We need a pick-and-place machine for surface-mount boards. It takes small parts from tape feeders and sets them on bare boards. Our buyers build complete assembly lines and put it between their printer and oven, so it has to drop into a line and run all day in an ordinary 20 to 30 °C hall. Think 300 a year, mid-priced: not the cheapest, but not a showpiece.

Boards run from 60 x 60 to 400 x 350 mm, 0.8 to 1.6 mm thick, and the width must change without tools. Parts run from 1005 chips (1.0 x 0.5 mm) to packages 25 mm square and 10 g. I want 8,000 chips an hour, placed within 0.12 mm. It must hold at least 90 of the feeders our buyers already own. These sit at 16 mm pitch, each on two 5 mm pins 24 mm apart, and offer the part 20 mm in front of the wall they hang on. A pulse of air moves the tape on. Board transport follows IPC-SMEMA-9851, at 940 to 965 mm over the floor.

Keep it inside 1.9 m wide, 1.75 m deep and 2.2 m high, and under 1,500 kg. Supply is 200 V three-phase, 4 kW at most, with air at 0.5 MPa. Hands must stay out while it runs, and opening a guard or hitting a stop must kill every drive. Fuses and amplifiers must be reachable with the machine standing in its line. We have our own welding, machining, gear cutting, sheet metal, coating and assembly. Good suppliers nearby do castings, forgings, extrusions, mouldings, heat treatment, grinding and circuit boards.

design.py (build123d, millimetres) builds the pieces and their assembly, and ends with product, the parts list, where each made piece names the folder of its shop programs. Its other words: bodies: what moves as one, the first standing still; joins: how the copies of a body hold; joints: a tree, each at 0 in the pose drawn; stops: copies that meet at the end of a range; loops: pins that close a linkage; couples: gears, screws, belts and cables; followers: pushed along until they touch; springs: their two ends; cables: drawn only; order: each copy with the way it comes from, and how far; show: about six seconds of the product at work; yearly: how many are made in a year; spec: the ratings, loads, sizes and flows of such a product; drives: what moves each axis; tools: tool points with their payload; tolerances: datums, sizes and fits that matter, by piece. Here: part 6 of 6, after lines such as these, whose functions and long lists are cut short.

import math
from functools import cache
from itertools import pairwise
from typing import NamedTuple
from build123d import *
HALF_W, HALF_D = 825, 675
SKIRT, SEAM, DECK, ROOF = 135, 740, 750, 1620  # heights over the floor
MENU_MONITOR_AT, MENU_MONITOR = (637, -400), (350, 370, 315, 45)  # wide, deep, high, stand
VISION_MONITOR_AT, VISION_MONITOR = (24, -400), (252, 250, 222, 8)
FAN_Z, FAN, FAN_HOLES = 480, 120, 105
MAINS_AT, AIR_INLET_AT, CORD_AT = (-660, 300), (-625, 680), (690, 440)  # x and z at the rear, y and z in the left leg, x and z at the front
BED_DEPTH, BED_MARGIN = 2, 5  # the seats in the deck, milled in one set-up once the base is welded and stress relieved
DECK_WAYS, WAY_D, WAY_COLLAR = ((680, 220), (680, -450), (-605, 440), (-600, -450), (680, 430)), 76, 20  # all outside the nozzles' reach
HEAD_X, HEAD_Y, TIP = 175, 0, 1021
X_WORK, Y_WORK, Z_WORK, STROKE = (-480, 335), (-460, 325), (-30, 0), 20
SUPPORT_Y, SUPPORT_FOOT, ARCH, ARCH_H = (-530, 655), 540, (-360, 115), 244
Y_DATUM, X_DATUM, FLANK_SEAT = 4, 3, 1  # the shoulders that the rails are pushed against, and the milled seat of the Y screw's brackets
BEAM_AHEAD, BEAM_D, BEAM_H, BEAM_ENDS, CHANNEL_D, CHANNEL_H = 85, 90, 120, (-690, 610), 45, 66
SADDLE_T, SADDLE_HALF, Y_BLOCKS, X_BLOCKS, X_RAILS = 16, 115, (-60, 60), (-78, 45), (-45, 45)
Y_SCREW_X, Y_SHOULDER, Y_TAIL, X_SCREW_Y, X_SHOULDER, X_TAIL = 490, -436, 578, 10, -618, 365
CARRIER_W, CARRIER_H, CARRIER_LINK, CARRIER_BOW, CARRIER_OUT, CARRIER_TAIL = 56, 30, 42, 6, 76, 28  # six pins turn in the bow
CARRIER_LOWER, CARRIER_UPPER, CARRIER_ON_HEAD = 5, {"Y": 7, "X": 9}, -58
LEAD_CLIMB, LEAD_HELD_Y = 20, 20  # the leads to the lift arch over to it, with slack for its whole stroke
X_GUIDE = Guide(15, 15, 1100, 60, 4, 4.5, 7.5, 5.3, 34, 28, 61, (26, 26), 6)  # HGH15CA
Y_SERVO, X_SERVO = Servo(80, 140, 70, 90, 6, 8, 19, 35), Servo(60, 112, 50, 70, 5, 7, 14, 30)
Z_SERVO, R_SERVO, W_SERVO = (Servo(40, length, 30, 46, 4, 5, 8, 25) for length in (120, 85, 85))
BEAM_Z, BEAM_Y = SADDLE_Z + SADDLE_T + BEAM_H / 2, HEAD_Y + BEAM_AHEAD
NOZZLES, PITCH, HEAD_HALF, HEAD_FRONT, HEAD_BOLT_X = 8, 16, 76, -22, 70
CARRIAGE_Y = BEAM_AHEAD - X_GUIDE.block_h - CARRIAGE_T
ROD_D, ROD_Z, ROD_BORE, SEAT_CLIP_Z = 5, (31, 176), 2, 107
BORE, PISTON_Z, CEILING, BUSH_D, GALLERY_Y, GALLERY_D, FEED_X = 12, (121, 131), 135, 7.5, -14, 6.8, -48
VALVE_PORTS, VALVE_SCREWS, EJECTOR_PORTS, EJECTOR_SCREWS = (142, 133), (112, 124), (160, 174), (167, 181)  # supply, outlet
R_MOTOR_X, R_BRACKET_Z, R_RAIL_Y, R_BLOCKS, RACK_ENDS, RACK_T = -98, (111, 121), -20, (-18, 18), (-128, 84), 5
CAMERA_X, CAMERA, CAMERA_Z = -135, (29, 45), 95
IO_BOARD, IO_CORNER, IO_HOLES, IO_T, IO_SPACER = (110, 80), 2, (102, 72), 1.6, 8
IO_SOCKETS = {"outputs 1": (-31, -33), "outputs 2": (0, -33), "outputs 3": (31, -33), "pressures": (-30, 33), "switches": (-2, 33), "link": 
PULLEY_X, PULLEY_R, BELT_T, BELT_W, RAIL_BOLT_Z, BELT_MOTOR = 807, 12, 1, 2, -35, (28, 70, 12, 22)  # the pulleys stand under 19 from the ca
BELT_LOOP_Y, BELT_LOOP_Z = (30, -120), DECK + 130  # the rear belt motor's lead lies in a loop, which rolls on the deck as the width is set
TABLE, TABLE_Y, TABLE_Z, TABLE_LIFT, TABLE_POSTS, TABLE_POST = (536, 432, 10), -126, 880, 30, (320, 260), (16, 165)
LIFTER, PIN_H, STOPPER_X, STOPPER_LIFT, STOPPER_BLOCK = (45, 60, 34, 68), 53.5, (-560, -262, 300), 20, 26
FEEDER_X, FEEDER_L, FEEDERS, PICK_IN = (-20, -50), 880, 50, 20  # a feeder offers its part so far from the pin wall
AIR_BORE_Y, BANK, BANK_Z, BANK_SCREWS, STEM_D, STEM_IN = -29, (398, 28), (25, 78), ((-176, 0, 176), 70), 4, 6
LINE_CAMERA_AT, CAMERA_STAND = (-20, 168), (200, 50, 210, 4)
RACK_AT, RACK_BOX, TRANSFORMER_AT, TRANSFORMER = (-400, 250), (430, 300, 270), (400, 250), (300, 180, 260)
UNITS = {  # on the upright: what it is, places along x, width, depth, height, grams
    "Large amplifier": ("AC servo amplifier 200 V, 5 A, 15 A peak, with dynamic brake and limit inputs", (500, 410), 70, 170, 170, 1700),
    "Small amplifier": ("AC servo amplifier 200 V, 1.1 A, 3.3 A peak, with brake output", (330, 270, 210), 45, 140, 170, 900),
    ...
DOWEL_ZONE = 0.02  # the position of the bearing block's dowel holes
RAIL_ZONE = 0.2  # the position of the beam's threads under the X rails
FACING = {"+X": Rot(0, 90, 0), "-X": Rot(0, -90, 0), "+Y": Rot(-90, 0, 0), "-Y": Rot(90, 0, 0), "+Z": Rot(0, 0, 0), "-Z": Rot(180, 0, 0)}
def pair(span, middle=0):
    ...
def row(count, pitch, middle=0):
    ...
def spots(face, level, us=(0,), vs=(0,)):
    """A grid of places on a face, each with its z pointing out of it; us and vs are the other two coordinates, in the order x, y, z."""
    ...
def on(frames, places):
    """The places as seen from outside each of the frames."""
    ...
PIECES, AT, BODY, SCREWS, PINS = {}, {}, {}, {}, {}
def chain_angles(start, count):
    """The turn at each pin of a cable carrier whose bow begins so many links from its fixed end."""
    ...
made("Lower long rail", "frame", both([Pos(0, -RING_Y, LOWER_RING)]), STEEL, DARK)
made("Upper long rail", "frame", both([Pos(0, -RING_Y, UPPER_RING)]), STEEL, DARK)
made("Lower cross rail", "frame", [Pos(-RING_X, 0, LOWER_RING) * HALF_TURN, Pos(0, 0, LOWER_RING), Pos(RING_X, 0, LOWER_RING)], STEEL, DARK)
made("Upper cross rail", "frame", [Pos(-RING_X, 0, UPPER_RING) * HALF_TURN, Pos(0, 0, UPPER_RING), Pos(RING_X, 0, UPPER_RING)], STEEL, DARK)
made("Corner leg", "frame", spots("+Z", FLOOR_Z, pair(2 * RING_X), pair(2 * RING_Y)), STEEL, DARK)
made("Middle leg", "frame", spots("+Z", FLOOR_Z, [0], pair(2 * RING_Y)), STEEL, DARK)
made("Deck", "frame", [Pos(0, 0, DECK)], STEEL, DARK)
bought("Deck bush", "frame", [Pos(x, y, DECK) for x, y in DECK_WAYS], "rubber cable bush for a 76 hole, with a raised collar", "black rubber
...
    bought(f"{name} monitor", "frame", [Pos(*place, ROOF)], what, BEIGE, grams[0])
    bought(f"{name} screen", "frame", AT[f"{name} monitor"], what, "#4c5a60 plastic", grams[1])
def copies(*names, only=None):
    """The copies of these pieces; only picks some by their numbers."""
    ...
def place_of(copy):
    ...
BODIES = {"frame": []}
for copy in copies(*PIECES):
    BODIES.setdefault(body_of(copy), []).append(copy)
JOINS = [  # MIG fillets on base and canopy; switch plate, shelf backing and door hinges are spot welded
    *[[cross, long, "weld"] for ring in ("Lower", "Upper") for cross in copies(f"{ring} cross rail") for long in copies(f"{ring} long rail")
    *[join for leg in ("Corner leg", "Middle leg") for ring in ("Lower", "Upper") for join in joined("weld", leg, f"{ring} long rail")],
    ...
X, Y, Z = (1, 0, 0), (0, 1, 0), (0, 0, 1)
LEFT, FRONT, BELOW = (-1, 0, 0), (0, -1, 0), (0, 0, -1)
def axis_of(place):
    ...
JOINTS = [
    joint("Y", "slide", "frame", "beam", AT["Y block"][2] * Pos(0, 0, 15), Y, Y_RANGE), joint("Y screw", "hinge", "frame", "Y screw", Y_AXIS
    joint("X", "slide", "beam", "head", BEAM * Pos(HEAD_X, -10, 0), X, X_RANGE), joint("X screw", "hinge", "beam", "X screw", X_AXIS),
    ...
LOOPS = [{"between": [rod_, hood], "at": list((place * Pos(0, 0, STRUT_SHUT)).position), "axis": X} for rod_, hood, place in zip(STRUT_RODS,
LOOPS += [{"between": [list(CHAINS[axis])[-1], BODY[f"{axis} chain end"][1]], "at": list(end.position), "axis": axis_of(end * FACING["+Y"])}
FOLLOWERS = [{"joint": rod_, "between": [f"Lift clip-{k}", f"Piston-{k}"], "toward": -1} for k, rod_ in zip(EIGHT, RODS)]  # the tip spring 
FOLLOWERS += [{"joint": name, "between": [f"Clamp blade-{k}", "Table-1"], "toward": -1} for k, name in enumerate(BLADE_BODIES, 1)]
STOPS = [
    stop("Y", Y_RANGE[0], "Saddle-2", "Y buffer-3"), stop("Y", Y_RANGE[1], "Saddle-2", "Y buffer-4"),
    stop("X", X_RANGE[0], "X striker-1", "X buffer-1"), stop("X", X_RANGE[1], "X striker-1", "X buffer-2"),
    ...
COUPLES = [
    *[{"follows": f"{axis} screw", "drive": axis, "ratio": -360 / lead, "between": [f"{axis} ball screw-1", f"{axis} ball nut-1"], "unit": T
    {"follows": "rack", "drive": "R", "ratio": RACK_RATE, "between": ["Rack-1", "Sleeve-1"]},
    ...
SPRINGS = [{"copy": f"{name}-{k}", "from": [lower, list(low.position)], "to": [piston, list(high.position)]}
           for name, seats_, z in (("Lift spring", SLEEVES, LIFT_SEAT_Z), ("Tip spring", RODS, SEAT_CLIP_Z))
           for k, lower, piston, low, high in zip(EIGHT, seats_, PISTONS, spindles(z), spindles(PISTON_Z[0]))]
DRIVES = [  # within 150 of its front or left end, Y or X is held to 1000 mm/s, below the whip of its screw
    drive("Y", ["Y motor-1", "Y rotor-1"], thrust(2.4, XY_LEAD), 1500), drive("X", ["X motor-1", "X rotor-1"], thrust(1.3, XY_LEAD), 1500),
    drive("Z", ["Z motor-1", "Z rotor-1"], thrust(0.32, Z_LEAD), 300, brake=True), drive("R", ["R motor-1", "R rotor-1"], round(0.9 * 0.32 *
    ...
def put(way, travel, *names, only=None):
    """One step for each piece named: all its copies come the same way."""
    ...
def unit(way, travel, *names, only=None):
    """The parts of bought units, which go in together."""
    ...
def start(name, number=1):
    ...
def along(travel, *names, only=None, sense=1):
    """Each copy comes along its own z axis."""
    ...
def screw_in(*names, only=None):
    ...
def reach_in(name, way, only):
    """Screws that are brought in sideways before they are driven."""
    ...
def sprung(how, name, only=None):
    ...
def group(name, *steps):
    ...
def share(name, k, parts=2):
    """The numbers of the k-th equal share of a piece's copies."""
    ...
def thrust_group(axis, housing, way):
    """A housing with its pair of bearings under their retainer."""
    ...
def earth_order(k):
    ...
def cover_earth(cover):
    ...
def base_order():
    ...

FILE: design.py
def conveyor_order():
    steps = [*put(Z, 100, "Table bush"), *screw_in("Table bush screw"), *unit(Z, 100, "Lifter", "Lifter rod"), *screw_in("Lifter screw"), *put(Z, 20, "Push rod"),
             *put(Z, 100, "Table post", "Table"), *screw_in("Table screw"), *put(Z, 20, "Pin slide", "Locating pin", "Pin magnet", "Backup pin"),
             *put(BELOW, 20, "Slide nut"), *screw_in("Pin slide screw")]
    for k in (1, 2):
        own, rings = [k], (2 * k - 1, 2 * k)
        steps += group(f"width unit {k}", start("Rail slider", k), put(Y, 60, "Width bush", only=own), unit(Y, 330, "Width ball screw", "Width ball nut", only=own),
                       screw_in("Width nut screw", only=share("Width nut screw", k)), put(Y, 350, "Width shaft", only=own), put(FRONT, 120, "Width collar", only=own), put(Y, 60, "Width collar", only=[k + 2]),
                       *[step for way, ring_, stand in zip((FRONT, Y), rings, (k, k + 2)) for step in (unit(way, 80, "Width outer ring", "Width inner ring", only=[ring_]), put(way, 80, "Conveyor stand", only=[stand]))],
                       screw_in("Width shaft screw", only=(k, k + 2)), along(30, "Width collar screw", only=(k, k + 2)))
        steps += put(Z, 250, f"@width unit {k}")
    steps += [*along(20, "Limit sensor", only=[8]), *screw_in("Sensor screw", only=[8]), *put(Y, 50, "Link pulley"), *screw_in("Link set screw"), *sprung("wound", "Link belt"),
              {"put": copies("Width motor stand"), "path": [[0, 0, BED_DEPTH + 1], [0, 30, 0]]}, *screw_in("Stand screw"),
              *group("width drive", [{"put": copies("Width motor", "Width rotor")}], put(FRONT, 20, "Width coupling"), along(20, "Width coupling screw", only=[1])),
              *put(Y, 50, "@width drive"), *screw_in("Width motor screw"), *along(20, "Width coupling screw", only=[2])]
    for k, inward, outward in ((1, Y, FRONT), (2, FRONT, Y)):
        own = [k]
        steps += group(f"rail {k}", start("Conveyor rail", k), put(Z, 10, "Clamp lip", only=own), screw_in("Lip screw", only=share("Lip screw", k)),
                       unit(outward, 40, "Belt motor", "Belt motor shaft", only=own), screw_in("Belt motor screw", only=share("Belt motor screw", k)), put(inward, 20, "Drive pulley", only=own),
                       screw_in("Pulley set screw", only=own), put(inward, 10, "Idler spacer", "Idler pulley", only=own), unit(inward, 10, "Idler outer ring", "Idler inner ring", only=own),
                       screw_in("Idler screw", only=own), sprung("wound", "Conveyor belt", own), put(inward, 10, "Blade bush", only=share("Blade bush", k)), put(inward, 10, "Clamp blade", only=own),
                       put(inward, 10, "Blade washer", only=share("Blade washer", k)), screw_in("Blade screw", only=share("Blade screw", k)))
        steps += put(Z, 100, f"@rail {k}") + reach_in("Rail bolt", (0, 0, 120), share("Rail bolt", k))
        if k == 1:
            steps += [*put(Y, 25, "Stopper block"), *unit(Z, 60, "Stopper cylinder", "Stopper rod"), *screw_in("Stopper screw"), *put(Y, 20, "Board sensor"), *screw_in("Board sensor screw")]
    return steps


def deck_order():
    steps = [*put(Z, 50, "Camera stand"), *screw_in("Camera stand screw"), *put(Z, 260, "Line camera", "Camera light"), *put(FRONT, 20, "Reject box"), *screw_in("Line camera screw"), *along(10, "Reject box screw"),
             *put(Z, 60, "Valve island", "Feeder air valve"), *screw_in("Valve island screw", "Air valve screw"), *board_order(2)]
    for k, way, inward in ((1, FRONT, Y), (2, Y, FRONT)):
        steps += group(f"feeder plate {k}", start("Feeder base", k), put(BELOW, 20, "Feeder cheek", only=share("Feeder cheek", k)), screw_in("Cheek screw", only=share("Cheek screw", k)),
                       put(Z, 20, "Pin wall", only=[k]), screw_in("Pin wall screw", only=share("Pin wall screw", k)), put(way, 20, "Air bar", only=[k]),
                       screw_in("Air bar screw", only=share("Air bar screw", k)), along(10, "Feeder port", only=share("Feeder port", k)), screw_in("Air bar plug", only=[k]), along(15, "Air bar elbow", only=[k]),
                       put(inward, 50, "Feeder valve bank", only=share("Feeder valve bank", k)), screw_in("Valve bank screw", only=share("Valve bank screw", k)))
        steps += put(Z, 250, f"@feeder plate {k}")
    return steps + screw_in("Feeder base screw")


def board_order(k):
    return [*along(20, "Board spacer", only=share("Board spacer", k, 3)), *along(20, "IO board", only=[k]), *screw_in("Board screw", only=share("Board screw", k, 3))]


def gantry_order():
    x_drive = group("X drive", [{"put": copies("X ball screw", "X ball nut")}], put(LEFT, 850, "X nut block"), screw_in("X nut screw"), thrust_group("X", "X bearing block", X), put(LEFT, 80, "@X thrust bearing"),
                    put(LEFT, 50, "X lock nut", "X coupling"), unit(X, 30, "Tail outer ring", "Tail inner ring", only=[2]), put(X, 20, "Tail circlip", only=[2]), put(X, 40, "X tail block"))
    y_screw = group("Y screw", [{"put": copies("Y ball screw", "Y ball nut")}], unit(Y, 30, "Tail outer ring", "Tail inner ring", only=[1]), put(Y, 20, "Tail circlip", only=[1]))
    beam = group("beam", start("Beam"), put(FRONT, 20, "X rail"), screw_in("X rail screw"), put(X, 400, "X block", only=(1, 2)), put(X, 300, "X block", only=(3, 4)),
                 put(Z, 20, "X stop block"), screw_in("X stop bolt"), along(15, "X buffer", "X block dowel"), along(20, "Limit sensor", only=(3, 4)), screw_in("Sensor screw", only=(3, 4)),
                 x_drive, put(FRONT, 100, "@X drive"), screw_in("X block bolt"), put(LEFT, 20, "X motor plate"), screw_in("Motor plate screw"), unit(LEFT, 40, "X motor", "X rotor"), screw_in("X motor screw"),
                 along(50, "X coupling screw"))
    return [*put(Z, 300, "Y support"), *screw_in("Support bolt"), *put(Z, 30, "Y rail"), *screw_in("Y rail screw"), *put(Y, 620, "Y block", only=(1, 3)), *put(Y, 500, "Y block", only=(2, 4)),
            *put(Z, 20, "Y stop block"), *screw_in("Y stop bolt"), *along(15, "Y buffer"), *put(Z, 20, "Saddle"), *along(15, "Saddle pin", "Beam dowel"), *screw_in("Saddle screw"),
            *beam, *put(Z, 100, "@beam"), *screw_in("Beam screw"),
            *y_screw, *put(Y, 700, "@Y screw"), *screw_in("Y nut screw"), *thrust_group("Y", "Y housing", Y), *put(FRONT, 120, "@Y thrust bearing"), *put(FRONT, 80, "Y lock nut", "Y coupling"),
            *unit(FRONT, 50, "Y motor", "Y rotor"), *screw_in("Y motor screw"), *along(70, "Y coupling screw"),
            *put(Y, 80, "Y tail plate"), *along(75, "Flank dowel"), *screw_in("Y housing screw", "Y tail screw"), *along(20, "Limit sensor", only=(1, 2)), *screw_in("Sensor screw", only=(1, 2))]


def head_order():
    rods = [step for k in EIGHT for step in group(f"rod {k}", start("Piston", k), sprung("opened", "Piston seal", [k]), put(BELOW, 70, "Spline shaft", only=[k]),
                                                  put(LEFT, 10, "Lift clip", only=[k]), put(BELOW, 90, "Tip spring", only=[k]), put(LEFT, 10, "Seat clip", only=[k]))]
    sleeves = group("sleeves", start("Bearing block"), unit(BELOW, 10, "Sleeve outer ring", "Sleeve inner ring", only=range(1, 17, 2)), unit(Z, 10, "Sleeve outer ring", "Sleeve inner ring", only=range(2, 17, 2)),
                    put(Z, 30, "Sleeve", "Spline nut"), put(BELOW, 10, "Sleeve circlip"), put(Z, 10, "R rail"), screw_in("R rail screw"), put(LEFT, 60, "R block", only=[1]), put(X, 60, "R block", only=[2]),
                    put(Z, 20, "Rack stop", "Rack"), screw_in("Rack screw"), put(Z, 20, "Rack spring", "Take-up rack", "Take-up screw", "Spring washer"),
                    along(20, "Limit sensor", only=[7], sense=-1), screw_in("Sensor screw", only=[7]))
    nozzles = group("nozzle units", start("Cylinder block"), put(BELOW, 55, "Rod guide", "Upper bumper"), rods, *[put(BELOW, 80, f"@rod {k}") for k in EIGHT],
                    group("stop plate", start("Stop plate"), put(Z, 10, "Lower bumper")), put(BELOW, 75, "@stop plate"), screw_in("Stop plate screw"),
                    put(BELOW, 95, "Lift spring"), sleeves, put(BELOW, 60, "@sleeves"), put(BELOW, 15, "Nozzle holder"), put(BELOW, 25, "Nozzle clip", *NOZZLE_KINDS),
                    group("manifold", start("Manifold"), put(BELOW, 10, "Vacuum seal")), put(Z, 35, "Feed seal", "@manifold"), screw_in("Manifold screw", "Gallery plug"), along(10, "Head air fitting"), put(FRONT, 20, "Stroke valve"), screw_in("Valve screw"))
    z_drive = group("Z drive", [{"put": copies("Z ball screw", "Z ball nut")}], put(BELOW, 60, "Z nut block"), screw_in("Z nut screw"), thrust_group("Z", "Z housing", BELOW), put(Z, 50, "@Z thrust bearing"),
                    put(Z, 55, "Z lock nut", "Z coupling"), unit(Z, 35, "Z motor", "Z rotor"), screw_in("Z motor screw"), along(40, "Z coupling screw"))
    r_drive = group("R drive", [{"put": copies("R motor", "R rotor")}], put(BELOW, 20, "R pinion"), screw_in("Pinion set screw"))
    return [*group("carriage", start("Carriage"), put(FRONT, 20, "Mark camera"), screw_in("Camera screw"), put(Y, 20, "X striker"), screw_in("Striker screw")),
            *put(FRONT, 60, "@carriage"), *screw_in("Carriage screw", "Nut block screw"),
            *put(FRONT, 20, "Z rail"), *screw_in("Z rail screw"), *put(Z, 130, "Z block", only=(1, 3)), *put(Z, 60, "Z block", only=(2, 4)), *along(15, "Z buffer"), *screw_in("Z buffer screw"),
            *along(20, "Limit sensor", only=(5, 6)), *screw_in("Sensor screw", only=(5, 6)), *along(10, "Sensor flag"), *screw_in("Flag screw"), *put(FRONT, 30, "Z slide"), *screw_in("Slide screw"), *put(FRONT, 20, "Head dowel"),
            *nozzles, *put(FRONT, 60, "@nozzle units"), *screw_in("Bearing block screw", "Cylinder block screw"), *put(Z, 20, "R bracket"), *screw_in("R bracket screw"),
            *r_drive, *put(Z, 60, "@R drive"), *screw_in("R motor screw"), *z_drive, *put(Z, 150, "@Z drive"), *screw_in("Z nut block screw", "Z housing screw"),
            *put(FRONT, 20, "Ejector"), *screw_in("Ejector screw"), *board_order(3),
            *put(X, 20, "Carrier tray"), *screw_in("Tray screw"), *put(X, 20, "Carrier bracket", only=[1]), *put(Y, 20, "Carrier bracket", only=[2]), *screw_in("Bracket screw"),
            *[step for axis, way in (("Y", X), ("X", Y)) for step in unit(way, 130, f"{axis} inner link", f"{axis} outer link", f"{axis} chain end")],
            *screw_in("Y chain screw", "X chain screw")]


def electrics_order():
    return [*group("electrics", start("Floor plate"), put(Z, 20, "Upright"), screw_in("Upright screw"), put(FRONT, 20, *UNITS), screw_in("Unit screw"), board_order(1),
                   put(Z, 20, "Controller", "Transformer"), screw_in("Floor unit screw"), earth_order(1)),
            {"put": ["@electrics"], "path": [[0, 0, 10], [1700, 0, 0]]}, *reach_in("Floor screw", (-120, 0, 0), (1, 2)), *reach_in("Floor screw", (120, 0, 0), (3, 4)),
            *put(FRONT, 30, "Air unit"), *screw_in("Air unit screw"), *along(15, "Air inlet"), *put(BELOW, 20, "Door switch"), *screw_in("Door switch screw")]


def cover_order():
    steps = [*group("canopy", start("Hinge rail"), put(LEFT, 20, "Inner roof rail", only=[1]), put(X, 20, "Inner roof rail", only=[2]), put(Z, 60, "Hinge rail", only=[2]), put(Z, 60, "Roof tie", "Outer roof rail"),
                    put(BELOW, 30, "Canopy post", "Post foot"), put(BELOW, 50, "Strut hanger"), put(BELOW, 30, "Hood rest"), put(BELOW, 45, "Tower bush"), put(Z, 60, "Hood pad", "Hood switch"), screw_in("Hood switch screw"), earth_order(3)),
             *put(Z, 800, "@canopy"), *screw_in("Post screw"), *group("roof", start("Roof"), cover_earth("Roof-1")), *put(Z, 20, "@roof"), *screw_in("Roof screw"), *put(Z, 10, "Roof grommet")]
    for k, way, inward in ((1, FRONT, Y), (2, Y, FRONT)):
        steps += group(f"hood {k}", start("Handle bar", k), put(Z, 50, "Hood arm", only=share("Hood arm", k)), put(Z, 30, "Hinge bar", only=[k]), screw_in("Hood frame screw", only=share("Hood frame screw", k)),
                       put(way, 80, "Hood pane", only=[k]), screw_in("Pane screw", only=share("Pane screw", k)), along(20, "Handle", only=share("Handle", k)), screw_in("Handle screw", only=share("Handle screw", k)))
        steps += put(Z, 320, f"@hood {k}") + unit(inward, 60, "Strut tube", "Strut rod", only=share("Strut tube", k))
    steps += [*unit(Z, 20, "Hinge leaf", "Hinge flap"), *screw_in("Hinge leaf screw", "Hinge flap screw"), *along(35, "Strut foot pin", "Strut top pin"),
              *put(FRONT, 30, "Sill cover", "Sill strip", only=[1]), *put(Y, 30, "Sill cover", "Sill strip", only=[2]), *screw_in("Sill screw"),
              *reach_in("Sill cover screw", (0, -150, 0), (1, 2)), *reach_in("Sill cover screw", (0, 150, 0), (3, 4))]
    for k, door, strip, way in ((1, "Left panel", "Hinge strip", LEFT), (2, "Right panel", "Filler strip", X)):
        steps += group(f"door {k}", start(door), put(way, 10, "Door hinge", only=[k]), put(way, 10, strip), cover_earth(f"{door}-1")) + put(FRONT, 30, f"@door {k}")
        steps += put((X, LEFT)[k - 1], 30, "Lower side", only=[k])
        steps += group(f"rear panel {k}", start("Rear panel", k), along(20, "Fan", only=[k]), screw_in("Fan screw", only=share("Fan screw", k)), cover_earth(f"Rear panel-{k}")) + put(Y, 60, f"@rear panel {k}")
    steps += [*screw_in("Panel screw"), *put(LEFT, 30, "Left upper side"), *put(X, 30, "Right upper side"), *screw_in("Side screw")]
    for k, cover, way, inward in ((1, "Left pillar cover", FRONT, Y), (2, "Rear right pillar cover", Y, FRONT)):
        steps += group(f"stop pillar {k}", start(cover), put(way, 10, "Stop legend", only=[k]), unit(way, 60, "Stop switch", "Stop mushroom", only=[k]), put(inward, 60, "Stop nut", only=[k]),
                       unit(FRONT, 20, "Pendant", "Pendant button") + screw_in("Pendant screw") if k == 1 else [])
        steps += put(way, 300, f"@stop pillar {k}")
    steps += group("control pillar", start("Right pillar cover"), group("switch plate", start("Switch plate"), put(FRONT, 15, "Earth stud")), put(Y, 20, "@switch plate", "Shelf backing"),
                   along(15, "Earth lug", only=[4]), along(15, "Earth nut", only=[1]), put(Y, 20, "Isolator"), unit(FRONT, 20, "Isolator front", "Isolator handle"), screw_in("Isolator screw"),
                   put(FRONT, 20, "Shelf bracket"), screw_in("Shelf bracket screw"), put(Z, 20, "Shelf"), screw_in("Shelf screw"))
    steps += group("mains leg", start("Rear left leg cover"), along(20, "Mains gland", "Gland nut"), along(20, "SMEMA socket", only=[2], sense=-1),
                   screw_in("SMEMA screw", only=share("SMEMA screw", 2)), cover_earth("Rear left leg cover-1"))
    steps += group("rear right leg", start("Rear right leg cover"), along(20, "SMEMA socket", only=[1], sense=-1), screw_in("SMEMA screw", only=share("SMEMA screw", 1)))
    return steps + [*put(FRONT, 300, "@control pillar", "Left leg cover", "Right leg cover", "Nameplate"), *put(Y, 300, "Rear left pillar cover", "@rear right leg", "@mains leg"),
                    *screw_in("Pillar side screw", "Pillar top screw", "Leg cover screw"), *along(15, "Grommet"),
                    *unit(Z, 30, "Tower pole", "Tower body", "Green lens", "Amber lens", "Red lens", "Tower ring"), *screw_in("Tower screw"),
                    *put(Z, 30, "Keyboard", "Mains plug"), *unit(Z, 30, "Menu monitor", "Menu screen"), *unit(Z, 30, "Vision monitor", "Vision screen")]


# ================================================================ cables and hoses
# Rails, all behind the isolator, the breaker (set to the tap's rated current, and tripped by the transformer's cut-out) and the 4.4 kVA transformer, whose star point is earthed.
# The mains cord's earth ends on the terminal block, and a wire of its own leads on to each earth point.
#   200 V 12 A, three phases: through both contactors to the five amplifiers
#   200 V 4 A, behind the 6 A branch breaker: both power supplies and both monitors
#   24 V 12 A, valve supply, to the fuse block. Always on: base board 3.15 A, safety relay with the contactors' coils 1 A, Z brake 1 A.
#     Through the fourth poles of both contactors: deck board 3.15 A, head board 3.15 A, each feeder plate's valve banks 1 A (eight valves at a time), dump valve 1 A.
#   5 V 20 A and 12 V 4 A, logic supply: controller, keyboard and cameras
# Motors: Y and X on the large amplifiers (15 A peak, 4 x 1.5 mm2); Z with its brake, R and width on the small ones (3.3 A peak, 6 x 0.5 mm2).
#   Each encoder has a screened lead to its amplifier, each amplifier a command lead from the controller. The Y and X limit sensors go straight to their amplifiers.
# Stop circuit: both stop buttons, the pendant's (by way of the controller's rack), both hood switches and both door switches open the safety relay, which drops both contactors.
#   That cuts all drives: the servos brake, the Z brake closes, the belts stop, every valve drops out and the dump valve vents the air, so that the nozzles rise and table and stoppers sink.
# Base board: tower, fans, pressure switch, the width's home sensor, the lifter's two reed switches. Deck board: belt motors, valve island, board sensors, camera light.
# Head board: eight stroke valves, eight ejectors with blow-off valve and pressure sensor, both Z limit sensors, R's home sensor. Controller: both SMEMA sockets.
# One lead of four cores from the fuse block brings each board and each feeder plate its 24 V and the RS-485 link; a switch sets each one's address.
# Air, 0.5 MPa: air unit to head, valve island and feeder shut-off; island to lifter and stoppers; shut-off to both air bars, and from there through a valve to each feeder.
POWER, SIGNAL, HOSE, CORD, EARTH = "black rubber", "#3a3c40 rubber", "#d8dcdc plastic", "#d4d2c6 rubber", "#9cbc28 plastic"
FRONT_LANE, REAR_LANE, OVER_LANE, DECK_LANE, DUCT_Y, ROOF_LANE = -215, 445, 578, DECK + 8, 612, 1550
to = dict


def cable(d, finish, *way):
    """A lead from one socket to another. Its way is made of corners, given whole or by what changes, of the bodies that hold it,
    and of the links of a carrier; corners are rounded to three diameters."""
    body, points = "frame", []
    for step in way:
        if isinstance(step, str):
            body = step
        elif isinstance(step, list):
            points.append((step[0], step[1].position, Vector(axis_of(step[1] * FACING["+X"]))))
        else:
            given = step.position if isinstance(step, Location) else [step.get(name, v) for name, v in zip("xyz", points[-1][1])] if isinstance(step, dict) else step
            if not points or Vector(*given) != points[-1][1]:
                points.append((body, Vector(*given), None))
    ways = [(b[1] - a[1]).normalized() for a, b in pairwise(points)]
    through = []
    for (body, point, along_link), before, after in zip(points, ways[:1] + ways, ways + ways[-1:]):
        lead = 3.1 * d * math.tan(math.radians(before.get_angle(after)) / 2)
        stations = [(point, along_link or after)] if along_link or lead < 0.1 else [(point - before * lead, before), (point + after * lead, after)]
        through += [[body, [round(v, 2) for v in place], [round(v, 4) for v in heading]] for place, heading in stations]
    return {"d": d, "finish": finish, "through": through}


def into(socket):
    """The last corner of a lead, on its socket's axis, and the socket."""
    return {name: v for name, v, way in zip("xyz", socket.position, axis_of(socket)) if abs(way) < 0.5}, socket


def unit_socket(name, number, level, side=0):
    _, _, _, depth, height, _ = UNITS[name]
    return AT[name][number - 1] * spots("-Y", -depth - 10, [side], [level * 0.275 * height])[0]


def fuse_way(number):
    """One of the fuse block's twelve terminals."""
    level, rest = divmod(number - 1, 6)
    return unit_socket("Fuse block", 1, 2 * level - 1, pair(10)[rest % 2]) * Pos(0, row(3, 14)[rest // 2], 0)


def card_socket(number, rise=0):
    return AT["Controller"][0] * spots("+Y", RACK_BOX[1] / 2 + 14, [row(8, 48)[number - 1]], [RACK_BOX[2] - 80 + rise])[0]


def motor_socket(name, servo, encoder):
    return AT[name][0] * spots("+Y", 0.78 * servo.flange, [0], [-servo.length * (0.86 if encoder else 0.64)])[0]


def board_socket(board, name, pin=0):
    return AT["IO board"][("base", "deck", "head").index(board)] * Pos(IO_SOCKETS[name][0] + pin, IO_SOCKETS[name][1], IO_T)


def sensor_socket(name, number):
    return AT[name][number - 1] * spots("-X", -8, [0], [4])[0]


def transformer_socket(x):
    return AT["Transformer"][0] * Pos(x, 0, TRANSFORMER[2])


def lane(n, pitch=6, count=8):
    return pitch * (n % count)


def rising(socket, n):
    """Out of a socket in the base, and up over the upright."""
    return socket, to(y=REAR_LANE + lane(n, count=6) if socket.position.Y > 0 else FRONT_LANE - lane(n)), to(z=OVER_LANE + lane(n))


def dropping(socket, n):
    """From anywhere over the upright, down into a socket in the base."""
    return to(x=socket.position.X, y=REAR_LANE + lane(n, count=6) if socket.position.Y > 0 else FRONT_LANE - lane(n)), *into(socket)


def bridge(d, first, second, stand_off=30):
    """A short lead between two units on the upright."""
    return cable(d, POWER, first, to(y=min(first.position.Y, second.position.Y) - stand_off), *into(second))


def deck_way(number, dx=0, dy=0):
    return to(x=DECK_WAYS[number - 1][0] + dx, y=DECK_WAYS[number - 1][1] + dy)


def carried(axis, side, layer=0):
    """The corner in front of a carrier's fixed end, the lead's place in each link, and where it has left the moving end."""
    links = [[link, place * Pos(CARRIER_LINK / 2, side, layer)] for link, place in CHAINS[axis].items()]
    entry, leaving = (links[k][1] * Pos(way * (CARRIER_LINK / 2 + CARRIER_TAIL), 0, 0) for k, way in ((0, -1), (-1, 1)))
    return into(entry * FACING["-X"]) + (*links, BODY[f"{axis} chain end"][1], leaving)


def up_the_y_carrier(socket, n, side, layer):
    return *(rising(socket, n) if socket else ()), deck_way(1, 6 + side, -2 * layer), *carried("Y", side, layer)


def down_a_pillar(x, y, socket, n):
    """Down the hollow of a pillar, past the end of the base's panel, to a socket."""
    return to(x=x, y=y), to(z=OVER_LANE + lane(n)), to(y=math.copysign(400, y)), *dropping(socket, n)


AMPLIFIERS = {"Y": ("Large amplifier", 1), "X": ("Large amplifier", 2), "Z": ("Small amplifier", 1), "R": ("Small amplifier", 2), "Width": ("Small amplifier", 3)}
MAINS_IN, COMMAND, MOTOR_OUT, ENCODER_IN = ({axis: unit_socket(*amplifier, level, side) for axis, amplifier in AMPLIFIERS.items()} for level in (1, -1) for side in (-6, 6))
AIR_OUTLETS = [AT["Air unit"][0] * spots("+X", 60, [AIR_UNIT_Y + dy], [dz])[0] for dy, dz in ((-10, 9), (-10, -9), (10, 0))]

def supply_cables():
    isolator_in, isolator_out = (AT["Isolator"][0] * spots("-Y", -31, [x], [z])[0] for x, z in ((-12, -17), (12, -37)))
    terminal_in, terminal_out, breaker_out, breaker_in = (unit_socket(name, 1, level) for name in ("Terminal block", "Breaker") for level in (-1, 1))
    return [
        cable(11, POWER, AT["Mains plug"][0], to(x=MAINS_AT[0]), to(z=MAINS_AT[1]), to(y=-140), *into(terminal_in)),
        cable(11, POWER, terminal_out, to(y=-330), to(x=610), to(y=isolator_in.position.Y), *into(isolator_in)),
        cable(11, POWER, breaker_in, to(y=-350), to(x=630), to(y=isolator_out.position.Y), *into(isolator_out)),
        cable(11, POWER, breaker_out, to(y=-290), to(x=625), to(y=TRANSFORMER_AT[1]), to(z=545), *into(transformer_socket(100))),
        cable(10, POWER, transformer_socket(0), to(z=OVER_LANE), *dropping(unit_socket("Contactor", 2, 1, -6), 0)),
        cable(6, POWER, transformer_socket(-100), to(z=OVER_LANE + 14), *dropping(unit_socket("Branch breaker", 1, 1), 1)),
        cable(4, SIGNAL, transformer_socket(-50), to(z=OVER_LANE + 24), *dropping(unit_socket("Breaker", 1, 1, 14), 4)),
        bridge(6, unit_socket("Branch breaker", 1, -1) * Pos(0, 7, 0), unit_socket("Logic supply", 1, 1, -6)),
        bridge(6, unit_socket("Logic supply", 1, 1, 6), unit_socket("Valve supply", 1, 1)),
        bridge(10, unit_socket("Contactor", 2, -1), unit_socket("Contactor", 1, -1), 36), bridge(10, unit_socket("Contactor", 1, 1, 6), MAINS_IN["Width"], 40),
        *[bridge(8, MAINS_IN[a] * Pos(0, 12, 0), MAINS_IN[b]) for a, b in pairwise(reversed(AMPLIFIERS))],
        bridge(6, MAINS_IN["Y"] * Pos(0, 12, 0), unit_socket("Braking resistor", 1, 1), 45),
        *[cable(6, SIGNAL, *rising(card_socket(2 + n), n), *dropping(socket, n)) for n, socket in enumerate(COMMAND.values())],
        cable(8, POWER, *rising(card_socket(1), 5), *dropping(unit_socket("Logic supply", 1, -1), 5)),
        bridge(6, unit_socket("Valve supply", 1, -1, 8), fuse_way(1), 52), bridge(5, fuse_way(2), board_socket("base", "power")), bridge(5, fuse_way(3), unit_socket("Safety relay", 1, -1, -7), 40),
        bridge(6, unit_socket("Valve supply", 1, -1, -8), unit_socket("Contactor", 2, 1) * Pos(0, -7, 0), 44), bridge(6, unit_socket("Contactor", 2, -1, 10), unit_socket("Contactor", 1, -1, -10), 24),
        bridge(6, unit_socket("Contactor", 1, 1) * Pos(0, -7, 0), fuse_way(7), 48), bridge(4, board_socket("base", "link", 2), fuse_way(4), 20),
        *[bridge(4, unit_socket("Safety relay", 1, -1, 7 * k), unit_socket("Contactor", 2 - k, 1, side), 20) for k, side in ((0, 8), (1, -8))],
        cable(5, SIGNAL, *rising(card_socket(7), 6), *dropping(board_socket("base", "link"), 6)),
        cable(5, SIGNAL, *rising(card_socket(7, 20), 7), *dropping(unit_socket("Safety relay", 1, -1) * Pos(0, 8, 0), 7)),
        bridge(4, fuse_way(5), MOTOR_OUT["Z"] * Pos(0, -12, 0), 60),
    ]


def earth_wires():
    floor, base, canopy, pillar, *panels, mains_leg, roof = (place * Pos(18, 0, 2.5) for place in EARTH_POINTS)
    studs = [unit_socket("Terminal block", 1, level, side) * Pos(0, rise, 0) for rise in (0, 6, -6) for level in (-1, 1) for side in (10.5, -10.5)]
    return [cable(4, EARTH, floor, to(x=studs[0].position.X), *into(studs[0])),
            cable(4, EARTH, base, to(x=-575), to(z=DECK + 40), deck_way(4, -15, 15), to(z=OVER_LANE), *dropping(studs[1], 0)),
            cable(4, EARTH, canopy, to(z=DECK + 60), *down_a_pillar(-660, DUCT_Y, studs[3], 2)), cable(4, EARTH, pillar, to(z=DECK + 40), *down_a_pillar(655, -DUCT_Y, studs[2], 5)),
            *[cable(4, EARTH, lug, to(z=OVER_LANE + lane(n)), to(y=math.copysign(450, lug.position.Y)), *dropping(studs[4 + n], n)) for n, lug in enumerate((*panels, mains_leg))],
            cable(4, EARTH, roof, to(x=-630), to(z=ROOF_LANE), *down_a_pillar(-630, DUCT_Y, studs[9], 6)),
            cable(4, EARTH, transformer_socket(50), to(z=OVER_LANE + 34), *dropping(studs[10], 7))]


def gantry_cables():
    window, cables = TIP + 242, []
    for encoder, sockets in enumerate((MOTOR_OUT, ENCODER_IN)):
        d, finish, apart = (7, 5)[encoder], (POWER, SIGNAL)[encoder], 14 * encoder
        cables += [cable(d, finish, *rising(sockets["Y"], encoder), deck_way(2, apart - 7, 8), to(z=TRAY_Z - 50 - apart), to(y=SUPPORT_Y[0] - 22 - apart), to(x=Y_SCREW_X), *into(motor_socket("Y motor", Y_SERVO, encoder))),
                   cable(d - 1 + encoder, finish, *up_the_y_carrier(sockets["X"], 2 + encoder, apart - 17, 5), to(y=210), to(z=BEAM_Z + BEAM_H / 2 + 6 + apart / 2), to(y=BEAM_Y + BEAM_D - 8),
                         to(x=motor_socket("X motor", X_SERVO, encoder).position.X), *into(motor_socket("X motor", X_SERVO, encoder))),
                   cable(5, finish, *rising(sockets["Width"], 4 + encoder), to(x=640, y=-100), deck_way(5, apart - 7, -8), to(z=945), to(y=motor_socket("Width motor", W_SERVO, encoder).position.Y),
                         *into(motor_socket("Width motor", W_SERVO, encoder)))]
    for k in (1, 2):
        sensor_y, sensor_x, inputs = sensor_socket("Limit sensor", k), sensor_socket("Limit sensor", 2 + k), {axis: COMMAND[axis] * Pos(0, 24 * k - 36, 0) for axis in "YX"}
        cables += [cable(4, SIGNAL, *rising(inputs["Y"], k), to(x=640, y=-100), deck_way(5, 0, 7 * k + 2), to(z=TRAY_Z - 13), to(x=sensor_y.position.X), *into(sensor_y)),
                   cable(4, SIGNAL, *up_the_y_carrier(inputs["X"], 2 + k, 4 + 5 * k, 5), to(y=210), to(z=sensor_x.position.Z), to(y=sensor_x.position.Y + 34 - 5 * k),
                         to(x=sensor_x.position.X + 14 if k == 2 else 340), to(y=sensor_x.position.Y), sensor_x)]
    z_power, z_encoder, r_power, r_encoder = (motor_socket(f"{axis} motor", servo, encoder) for axis, servo in (("Z", Z_SERVO), ("R", R_SERVO)) for encoder in (0, 1))

    def through_window(x):
        return to(x=HEAD_X + x / 4 + 14), to(z=window + 42), to(x=HEAD_X + x, y=CARRIAGE_BACK + 20), to(z=window)

    for n, (d, finish, socket, ending) in enumerate((
            (5, SIGNAL, fuse_way(8), (to(x=HEAD_X - 27), to(y=-8), *into(board_socket("head", "power")))),
            (5, POWER, MOTOR_OUT["Z"], (to(x=HEAD_X), to(y=70, z=z_power.position.Z), z_power)),
            (5, SIGNAL, ENCODER_IN["Z"], (to(x=HEAD_X + 8), *into(z_encoder))),
            (5, SIGNAL, card_socket(8, 20), (*through_window(CAMERA_X + 4), to(y=CARRIAGE_Y - CAMERA[0] / 2), MARK_CAMERA * Pos(4, 0, CAMERA[1]))),
            (5, POWER, MOTOR_OUT["R"], (*through_window(R_MOTOR_X - 5), "lift", to(y=-78, z=window + LEAD_CLIMB), *into(r_power * Pos(-5, 0, 0)))),
            (5, SIGNAL, ENCODER_IN["R"], (*through_window(R_MOTOR_X + 5), "lift", to(y=-66, z=window + LEAD_CLIMB), *into(r_encoder * Pos(5, 0, 0)))),
            (6, POWER, None, (*through_window(-86), "lift", to(y=GALLERY_Y, z=window + LEAD_CLIMB), *into(AT["Head air fitting"][0] * Pos(0, 0, 16)))))):
        side, start_ = 6 * (3 - n), () if socket else (AIR_OUTLETS[0], to(x=-600), to(z=OVER_LANE), to(y=-400))
        cables.append(cable(d, finish, *start_, *up_the_y_carrier(socket, n, side, -5), to(y=200), to(z=CHAIN_ENDS["X"][0].position.Z + 4), to(y=CHAIN_ENDS["X"][0].position.Y - side), *carried("X", side)[1:], *ending))
    return cables


def head_cables():
    def to_lift(name, pin, y=-35):
        """Out of a socket of the head's board, and across to the lift."""
        socket = board_socket("head", name, pin)
        return "head", socket, to(y=LEAD_HELD_Y), "lift", to(y=y, z=socket.position.Z + LEAD_CLIMB)

    lower, upper = (AT["Limit sensor"][k] * spots("+Y", 6, [14], [z])[0] for k, z in ((4, 9), (5, 4)))
    home = AT["Limit sensor"][6] * spots("-Y", -6, [0], [4])[0]
    cables = [cable(4, SIGNAL, "head", board_socket("head", "switches", pin), to(y=4), to(x=HEAD_X - 31, z=TIP + 300), to(y=lower.position.Y), *ending)
              for pin, ending in ((-2.5, (to(z=lower.position.Z + 14), lower)), (0, into(upper)))]
    cables.append(cable(4, SIGNAL, *to_lift("switches", 2.5, -50), to(x=HEAD_X - 70, z=TIP + 225), *into(home)))
    for name, valve, height, side, ahead in (("outputs 1", "Stroke valve", 30, 0, -84), ("outputs 2", "Ejector", 38, -3, -76), ("outputs 3", "Ejector", 38, 3, -72), ("pressures", "Ejector", 38, 0, -80)):
        for pin, place in zip(row(NOZZLES, 2.5), AT[valve]):
            plug = place * spots("-Y", -40, [side], [height])[0]
            cables.append(cable(2, POWER, *to_lift(name, pin), to(x=plug.position.X, y=ahead, z=TIP + 240), *into(plug)))
    # The valves' 24 V, the ejectors' 24 V and their sensors' 0 V are each looped from one unit to the next.
    for name, pin, valve, height in (("outputs 1", -11.25, "Stroke valve", 27), ("outputs 2", -11.25, "Ejector", 35), ("pressures", 11.25, "Ejector", 41)):
        common = [place * spots("-Y", -40, [0], [height])[0] for place in AT[valve]]
        cables.append(cable(2, POWER, *to_lift(name, pin), to(x=common[0].position.X - 3, y=-88, z=TIP + 240), *into(common[0] * Pos(-3, 0, 0))))
        cables += [cable(2, POWER, "lift", first, to(y=first.position.Y - 8), *into(second)) for first, second in pairwise(common)]
    return cables


def deck_cables():
    def to_board(name, pin, n):
        """Along the lane behind the conveyor, and through the right support's window."""
        return to(z=DECK_LANE + 6), to(y=lane_y + 4 * n), to(x=500), to(x=530, y=260 + 6 * n, z=DECK + 85), *into(board_socket("deck", name, pin))

    def to_base(socket, n):
        """Round the valve island, and down the way behind it."""
        return to(y=lane_y + 4 * n), to(x=-632 - 6 * n), to(y=360), to(z=DECK + 45), deck_way(3, -18, 6 * n), to(z=OVER_LANE + lane(n)), *dropping(socket, n)

    island = [AT["Valve island"][0] * spots("-Y", -30, [x], [10])[0] for x in row(4, 19)]
    front_belt, rear_belt = (place * spots("-Z", -BELT_MOTOR[1])[0] for place in AT["Belt motor"])
    feeder_valve = [AT["Feeder air valve"][0] * spots(face, y, [x], [12])[0] for face, y, x in (("-Y", -20, 0), ("+Y", 20, 5), ("+Y", 20, -5))]
    front_bar, rear_bar = (place * Pos(0, 0, 18) for place in AT["Air bar elbow"])
    banks = [sorted(on(place, spots("+Z", BANK_Z[1], pair(BANK[0] - 14), [BANK[1] / 2])), key=lambda socket: socket.position.X) for place in AT["Feeder valve bank"]]
    lane_y = 182
    return [
        cable(5, SIGNAL, *rising(fuse_way(9), 7), to(x=640, y=-100), deck_way(5, 20, 0), to(z=DECK + 50), *into(board_socket("deck", "power"))),
        *[lead for n, way, (left, right) in ((10, 4, banks[:2]), (11, 3, banks[:1:-1])) for lead in (
            cable(5, SIGNAL, *rising(fuse_way(n), n), deck_way(way, 18, 10), to(z=DECK + 155), to(y=left[0].position.Y), *into(left[0])),
            cable(4, SIGNAL, left[1], to(z=DECK + 145), *into(right[0])))],
        cable(5, POWER, front_belt, to(y=-470), to(z=DECK + 60), to(x=771), *into(board_socket("deck", "outputs 3"))),
        cable(5, POWER, "rear rail", rear_belt, to(y=BELT_LOOP_Y[0]), to(z=BELT_LOOP_Z), to(y=BELT_LOOP_Y[1]), "frame", to(z=DECK_LANE), to(y=240), to(z=DECK + 80), to(x=-540),
              *to_board("outputs 2", 0, 6)),
        cable(5, SIGNAL, AT["Valve island"][0] * spots("-Y", -30, [48], [14])[0], *to_board("outputs 1", -5, 5)[1:]),
        cable(4, POWER, AT["Camera light"][0] * spots("-X", -55, [-20], [10])[0], to(x=-100), *to_board("outputs 1", 5, 4)),
        *[cable(3, SIGNAL, sensor_socket("Board sensor", k), *to_board("switches", 2.5 * k - 5, k)) for k in (1, 2, 3)],
        cable(6, SIGNAL, AT["Line camera"][0] * spots("-X", -30, [-58], [25])[0], to(x=-105), *to_base(card_socket(8, 7), 0)),
        cable(4, SIGNAL, sensor_socket("Limit sensor", 8), to(x=-350), to(z=DECK + 35), *to_base(board_socket("base", "switches", -2.5), 1)),
        *[cable(3, SIGNAL, LIFTER_SEAT * spots("+Y", LIFTER[0] / 2 + 4, [0], [z])[0], to(y=TABLE_Y + 50), to(x=-120, z=DECK + 22 + 4 * n), *to_base(board_socket("base", "switches", 2.5 * n), 2 + n)) for n, z in enumerate((14, 14 + TABLE_LIFT))],
        cable(8, HOSE, AIR_OUTLETS[1], to(x=-615), to(z=OVER_LANE + 20), to(y=-400), deck_way(3, 4, -14), to(z=DECK + 55), to(x=-560, y=365), *into(AT["Valve island"][0] * spots("+Y", 30, [0], [10])[0])),
        cable(8, HOSE, AIR_OUTLETS[2], to(x=-585), to(z=OVER_LANE + 32), to(y=-520), deck_way(4), to(z=DECK + 100), to(y=-560), to(x=feeder_valve[0].position.X), *into(feeder_valve[0])),
        cable(8, HOSE, feeder_valve[1], to(y=front_bar.position.Y + 8), to(x=-525, y=front_bar.position.Y, z=front_bar.position.Z), front_bar),
        cable(8, HOSE, feeder_valve[2], to(y=-420), to(x=-512, y=-360), to(y=120), to(x=-535, y=230, z=rear_bar.position.Z), to(y=rear_bar.position.Y), rear_bar),
        *[cable(4, HOSE, port, to(y=lane_y + 12 - 5 * k, z=DECK_LANE), to(x=cylinder.position.X + 36), to(y=cylinder.position.Y), *into(cylinder * spots("-Z", -45)[0])) for k, (port, cylinder) in enumerate(zip(island, AT["Stopper cylinder"]))],
        cable(6, HOSE, island[3], to(y=lane_y + 20, z=DECK_LANE), to(x=-105), to(y=TABLE_Y), LIFTER_SEAT * spots("-X", -LIFTER[0] / 2, [0], [10])[0]),
    ]


def cabinet_cables():
    relay = [unit_socket("Safety relay", 1, 1, side) for side in row(4, 5)]
    cord_in, pendant_in = (AT["Grommet"][k].position for k in (2, 3))
    cables = [cable(4, SIGNAL, AT["Tower body"][0], to(z=ROOF_LANE), *down_a_pillar(-640, -DUCT_Y, board_socket("base", "outputs 1"), 0)),
              cable(3, SIGNAL, AT["Air unit"][0] * spots("+Z", 18, [50], [AIR_UNIT_Y])[0], to(z=DECK - 20), *down_a_pillar(-650, -660, board_socket("base", "switches", -5), 1)),
              cable(3, POWER, AT["Air unit"][0] * spots("+Z", 48, [31], [AIR_UNIT_Y])[0], to(z=DECK - 6), *down_a_pillar(-660, -660, fuse_way(12), 2)),
              *[cable(5, SIGNAL, place * spots("-Z", -22)[0], *down_a_pillar(place.position.X, DUCT_Y, card_socket(7, -20), n)) for n, place in enumerate(AT["SMEMA socket"], 2)],
              cable(3, CORD, AT["Keyboard"][0] * spots("+Y", 72, [-60], [14])[0], to(y=-HALF_D - 3), to(x=602, z=1150), to(x=668, y=-HALF_D - 40, z=900), to(x=706, y=-HALF_D - 12, z=740),
                    to(x=cord_in.X, y=-HALF_D - 18, z=cord_in.Z), *down_a_pillar(cord_in.X, -DUCT_Y, card_socket(1, 20), 2)),
              cable(4, POWER, AT["Pendant"][0] * spots("-Z", 0, [6])[0], to(y=-HALF_D - 20, z=pendant_in.Z), to(y=-640), *down_a_pillar(-625, -DUCT_Y, card_socket(1, -20), 3))]
    for k, hand in ((1, -1), (2, 1)):
        button, switch = AT["Stop switch"][k - 1] * spots("-Z", -50)[0], sensor_socket("Hood switch", k)
        cables += [cable(4, SIGNAL, button, *down_a_pillar(button.position.X, hand * (DUCT_Y - 4), relay[k - 1], 3 + k)),
                   cable(4, SIGNAL, switch, to(y=hand * 530), to(z=ROOF_LANE), to(x=-hand * 600), *down_a_pillar(-hand * 600, hand * DUCT_Y, relay[k + 1], 5 + k)),
                   cable(4, SIGNAL, sensor_socket("Door switch", k), to(y=-480), to(z=OVER_LANE + lane(1 + k)), *dropping(relay[k] * Pos(0, 8, 0), 1 + k)),
                   cable(3, POWER, AT["Fan"][k - 1] * spots("-Y", -FAN / 2, [0], [19])[0], to(z=OVER_LANE + lane(k)), *dropping(board_socket("base", "outputs 2", 5 * hand), k))]
    for k, (name, (_, deep, _, stand), (x, y)) in enumerate(zip(("Menu monitor", "Vision monitor"), (MENU_MONITOR, VISION_MONITOR), ROOF_WAYS)):
        for side, finish, ending in ((-4.5, SIGNAL, dropping(card_socket(8, -7 - 13 * k), k)), (4.5, POWER, dropping(unit_socket("Branch breaker", 1, -1, 10 * k - 5) * Pos(0, -5, 0), 2 + k))):
            cables.append(cable(6, finish, AT[name][0] * spots("+Y", deep, [side], [stand + 40])[0], to(y=y), to(z=ROOF_LANE + side), to(x=650 - 20 * k + side, y=200), to(y=DUCT_Y + 20), to(z=OVER_LANE + 20 + side), to(y=400), *ending))
    return cables


CABLES = supply_cables() + earth_wires() + gantry_cables() + head_cables() + deck_cables() + cabinet_cables()

# ================================================================ one cycle: board in, pick, look, place
def strokes(depth, numbers=EIGHT):
    return {f"stroke {k}": -depth for k in numbers}


def over(x, y):
    return {"X": x - HEAD_X, "Y": y - HEAD_Y}


def rolled(pose):
    turns = {}
    for axis, links in CHAINS.items():
        now, drawn = (chain_angles(CARRIER_LOWER - travel / 2 / CARRIER_LINK, len(links) - 1) for travel in (pose[axis], 0))
        turns |= {link: a - b for link, a, b in list(zip(links, now, drawn))[1:]}
    return turns


def perform(*moves):
    steps, pose = [], {"X": 0, "Y": 0}
    for seconds, move in moves:
        start, done = {name: pose.get(name, 0) for name in move}, 0
        passes = {(k * 2 * CARRIER_LINK - start[axis]) / (move[axis] - start[axis]) for axis in CHAINS if move.get(axis, pose[axis]) != pose[axis] for k in range(-9, 10)}
        for part in sorted({1} | {f for f in passes if 0 < f < 1}):
            pose |= {name: start[name] + part * (move[name] - start[name]) for name in move}
            elapsed = seconds * math.acos(1 - 2 * part) / math.pi
            steps.append({"move": {name: pose[name] for name in move} | rolled(pose), "seconds": elapsed - done, "steady": bool(passes)})
            done = elapsed
    return steps


SHOW = perform(
    (1.1, {"front pulley": 1440, "rear pulley": -1440, "stopper 2": STOPPER_LIFT, "width": -40, **over(FEEDER_X[0] - 18 * PITCH, Y_WORK[0])}),
    (0.5, {"push-up": TABLE_LIFT, "Z": Z_WORK[0], **strokes(STROKE)}),
    (0.4, {"Z": 0, **strokes(0)}),
    (1.0, {**over(LINE_CAMERA_AT[0] - 90, LINE_CAMERA_AT[1] - 35), "R": 90}),
    (0.5, over(LINE_CAMERA_AT[0] + 90, LINE_CAMERA_AT[1] - 35)),
    (0.8, {**over(-100, -190), "R": -90}),
    (0.3, {"Z": Z_WORK[0] + 2, **strokes(STROKE, EIGHT[:4])}),
    (0.3, {"Z": -10, **strokes(0)}),
    (0.5, {**over(120, -240), "R": 180}),
    (0.3, {"Z": Z_WORK[0] + 2, **strokes(STROKE, EIGHT[4:])}),
    (0.3, {"Z": 0, **strokes(0)}),
    (0.7, {**over(HEAD_X, HEAD_Y), "R": 0, "push-up": 0, "stopper 2": 0, "front pulley": 2880, "rear pulley": -2880}),
)

# The bearing block's dowel holes are held to a close position. Those of supports, saddles, the X screw's blocks and the cylinder block are reamed through both pieces, aligned and bolted, which then stay a pair.
TOLERANCES = {name: {"features": [{"at": list((AT[name][0].inverse() * pin * Pos(0, 0, level)).position), "position": DOWEL_ZONE} for pin in pins]}
              for name, pins, level in (("Z slide", AT["Head dowel"][::2], 8), ("Bearing block", AT["Head dowel"][::2], 2))}
# The beam is measured from its rail seat, that seat's shoulder and the Y nut's bore. The X rails are ordered with their holes within a zone of 0.3.
TOLERANCES["Beam"] = {"datums": [[0, 0, X_RAILS[1]], [0, -X_DATUM / 2, X_RAILS[1] + X_GUIDE.rail_w / 2], [Y_SCREW_X, BEAM_D - 5, 0]],
                      "features": [{"at": list((BEAM.inverse() * screw * Pos(0, 0, -X_GUIDE.rail_h)).position), "position": RAIL_ZONE} for screw in AT["X rail screw"]]}
TOLERANCES["together"] = [["Deck", "Y support"], ["Saddle", "Beam"], ["X bearing block", "Beam"], ["X tail block", "Beam"], ["Cylinder block", "Z slide"]]

product = {
    "name": "YV100II surface mounter",
    "yearly": 300,
    "pieces": PIECES, "bodies": BODIES, "joins": JOINS, "joints": JOINTS, "loops": LOOPS, "stops": STOPS, "couples": COUPLES, "springs": SPRINGS, "drives": DRIVES,
    "followers": FOLLOWERS,
    "tools": [{"on": copy, "at": list(place_of(copy).position), "payload_kg": 0.01} for copy in copies(*NOZZLE_KINDS)],  # each spindle, once it wears a wide nozzle
    "cables": CABLES,
    "order": base_order() + conveyor_order() + deck_order() + gantry_order() + head_order() + electrics_order() + cover_order(),
    "show": SHOW,
    "tolerances": TOLERANCES,
    "spec": {"size": [None, None, 1980], "grams": 1300000, "volts": 200, "watts": 4000,
             "flows": [{"of": "air", "bar": 0.85, "in": list((SPINDLES[-1] * Pos(0, 0, 1)).position), "out": list((SPINDLES[-1] * Pos(0, HEAD_FRONT + 1, EJECTOR_PORTS[1])).position), "open": {"stroke 8": 0}, "bore": ROD_BORE}]},  # a nozzle's vacuum
}
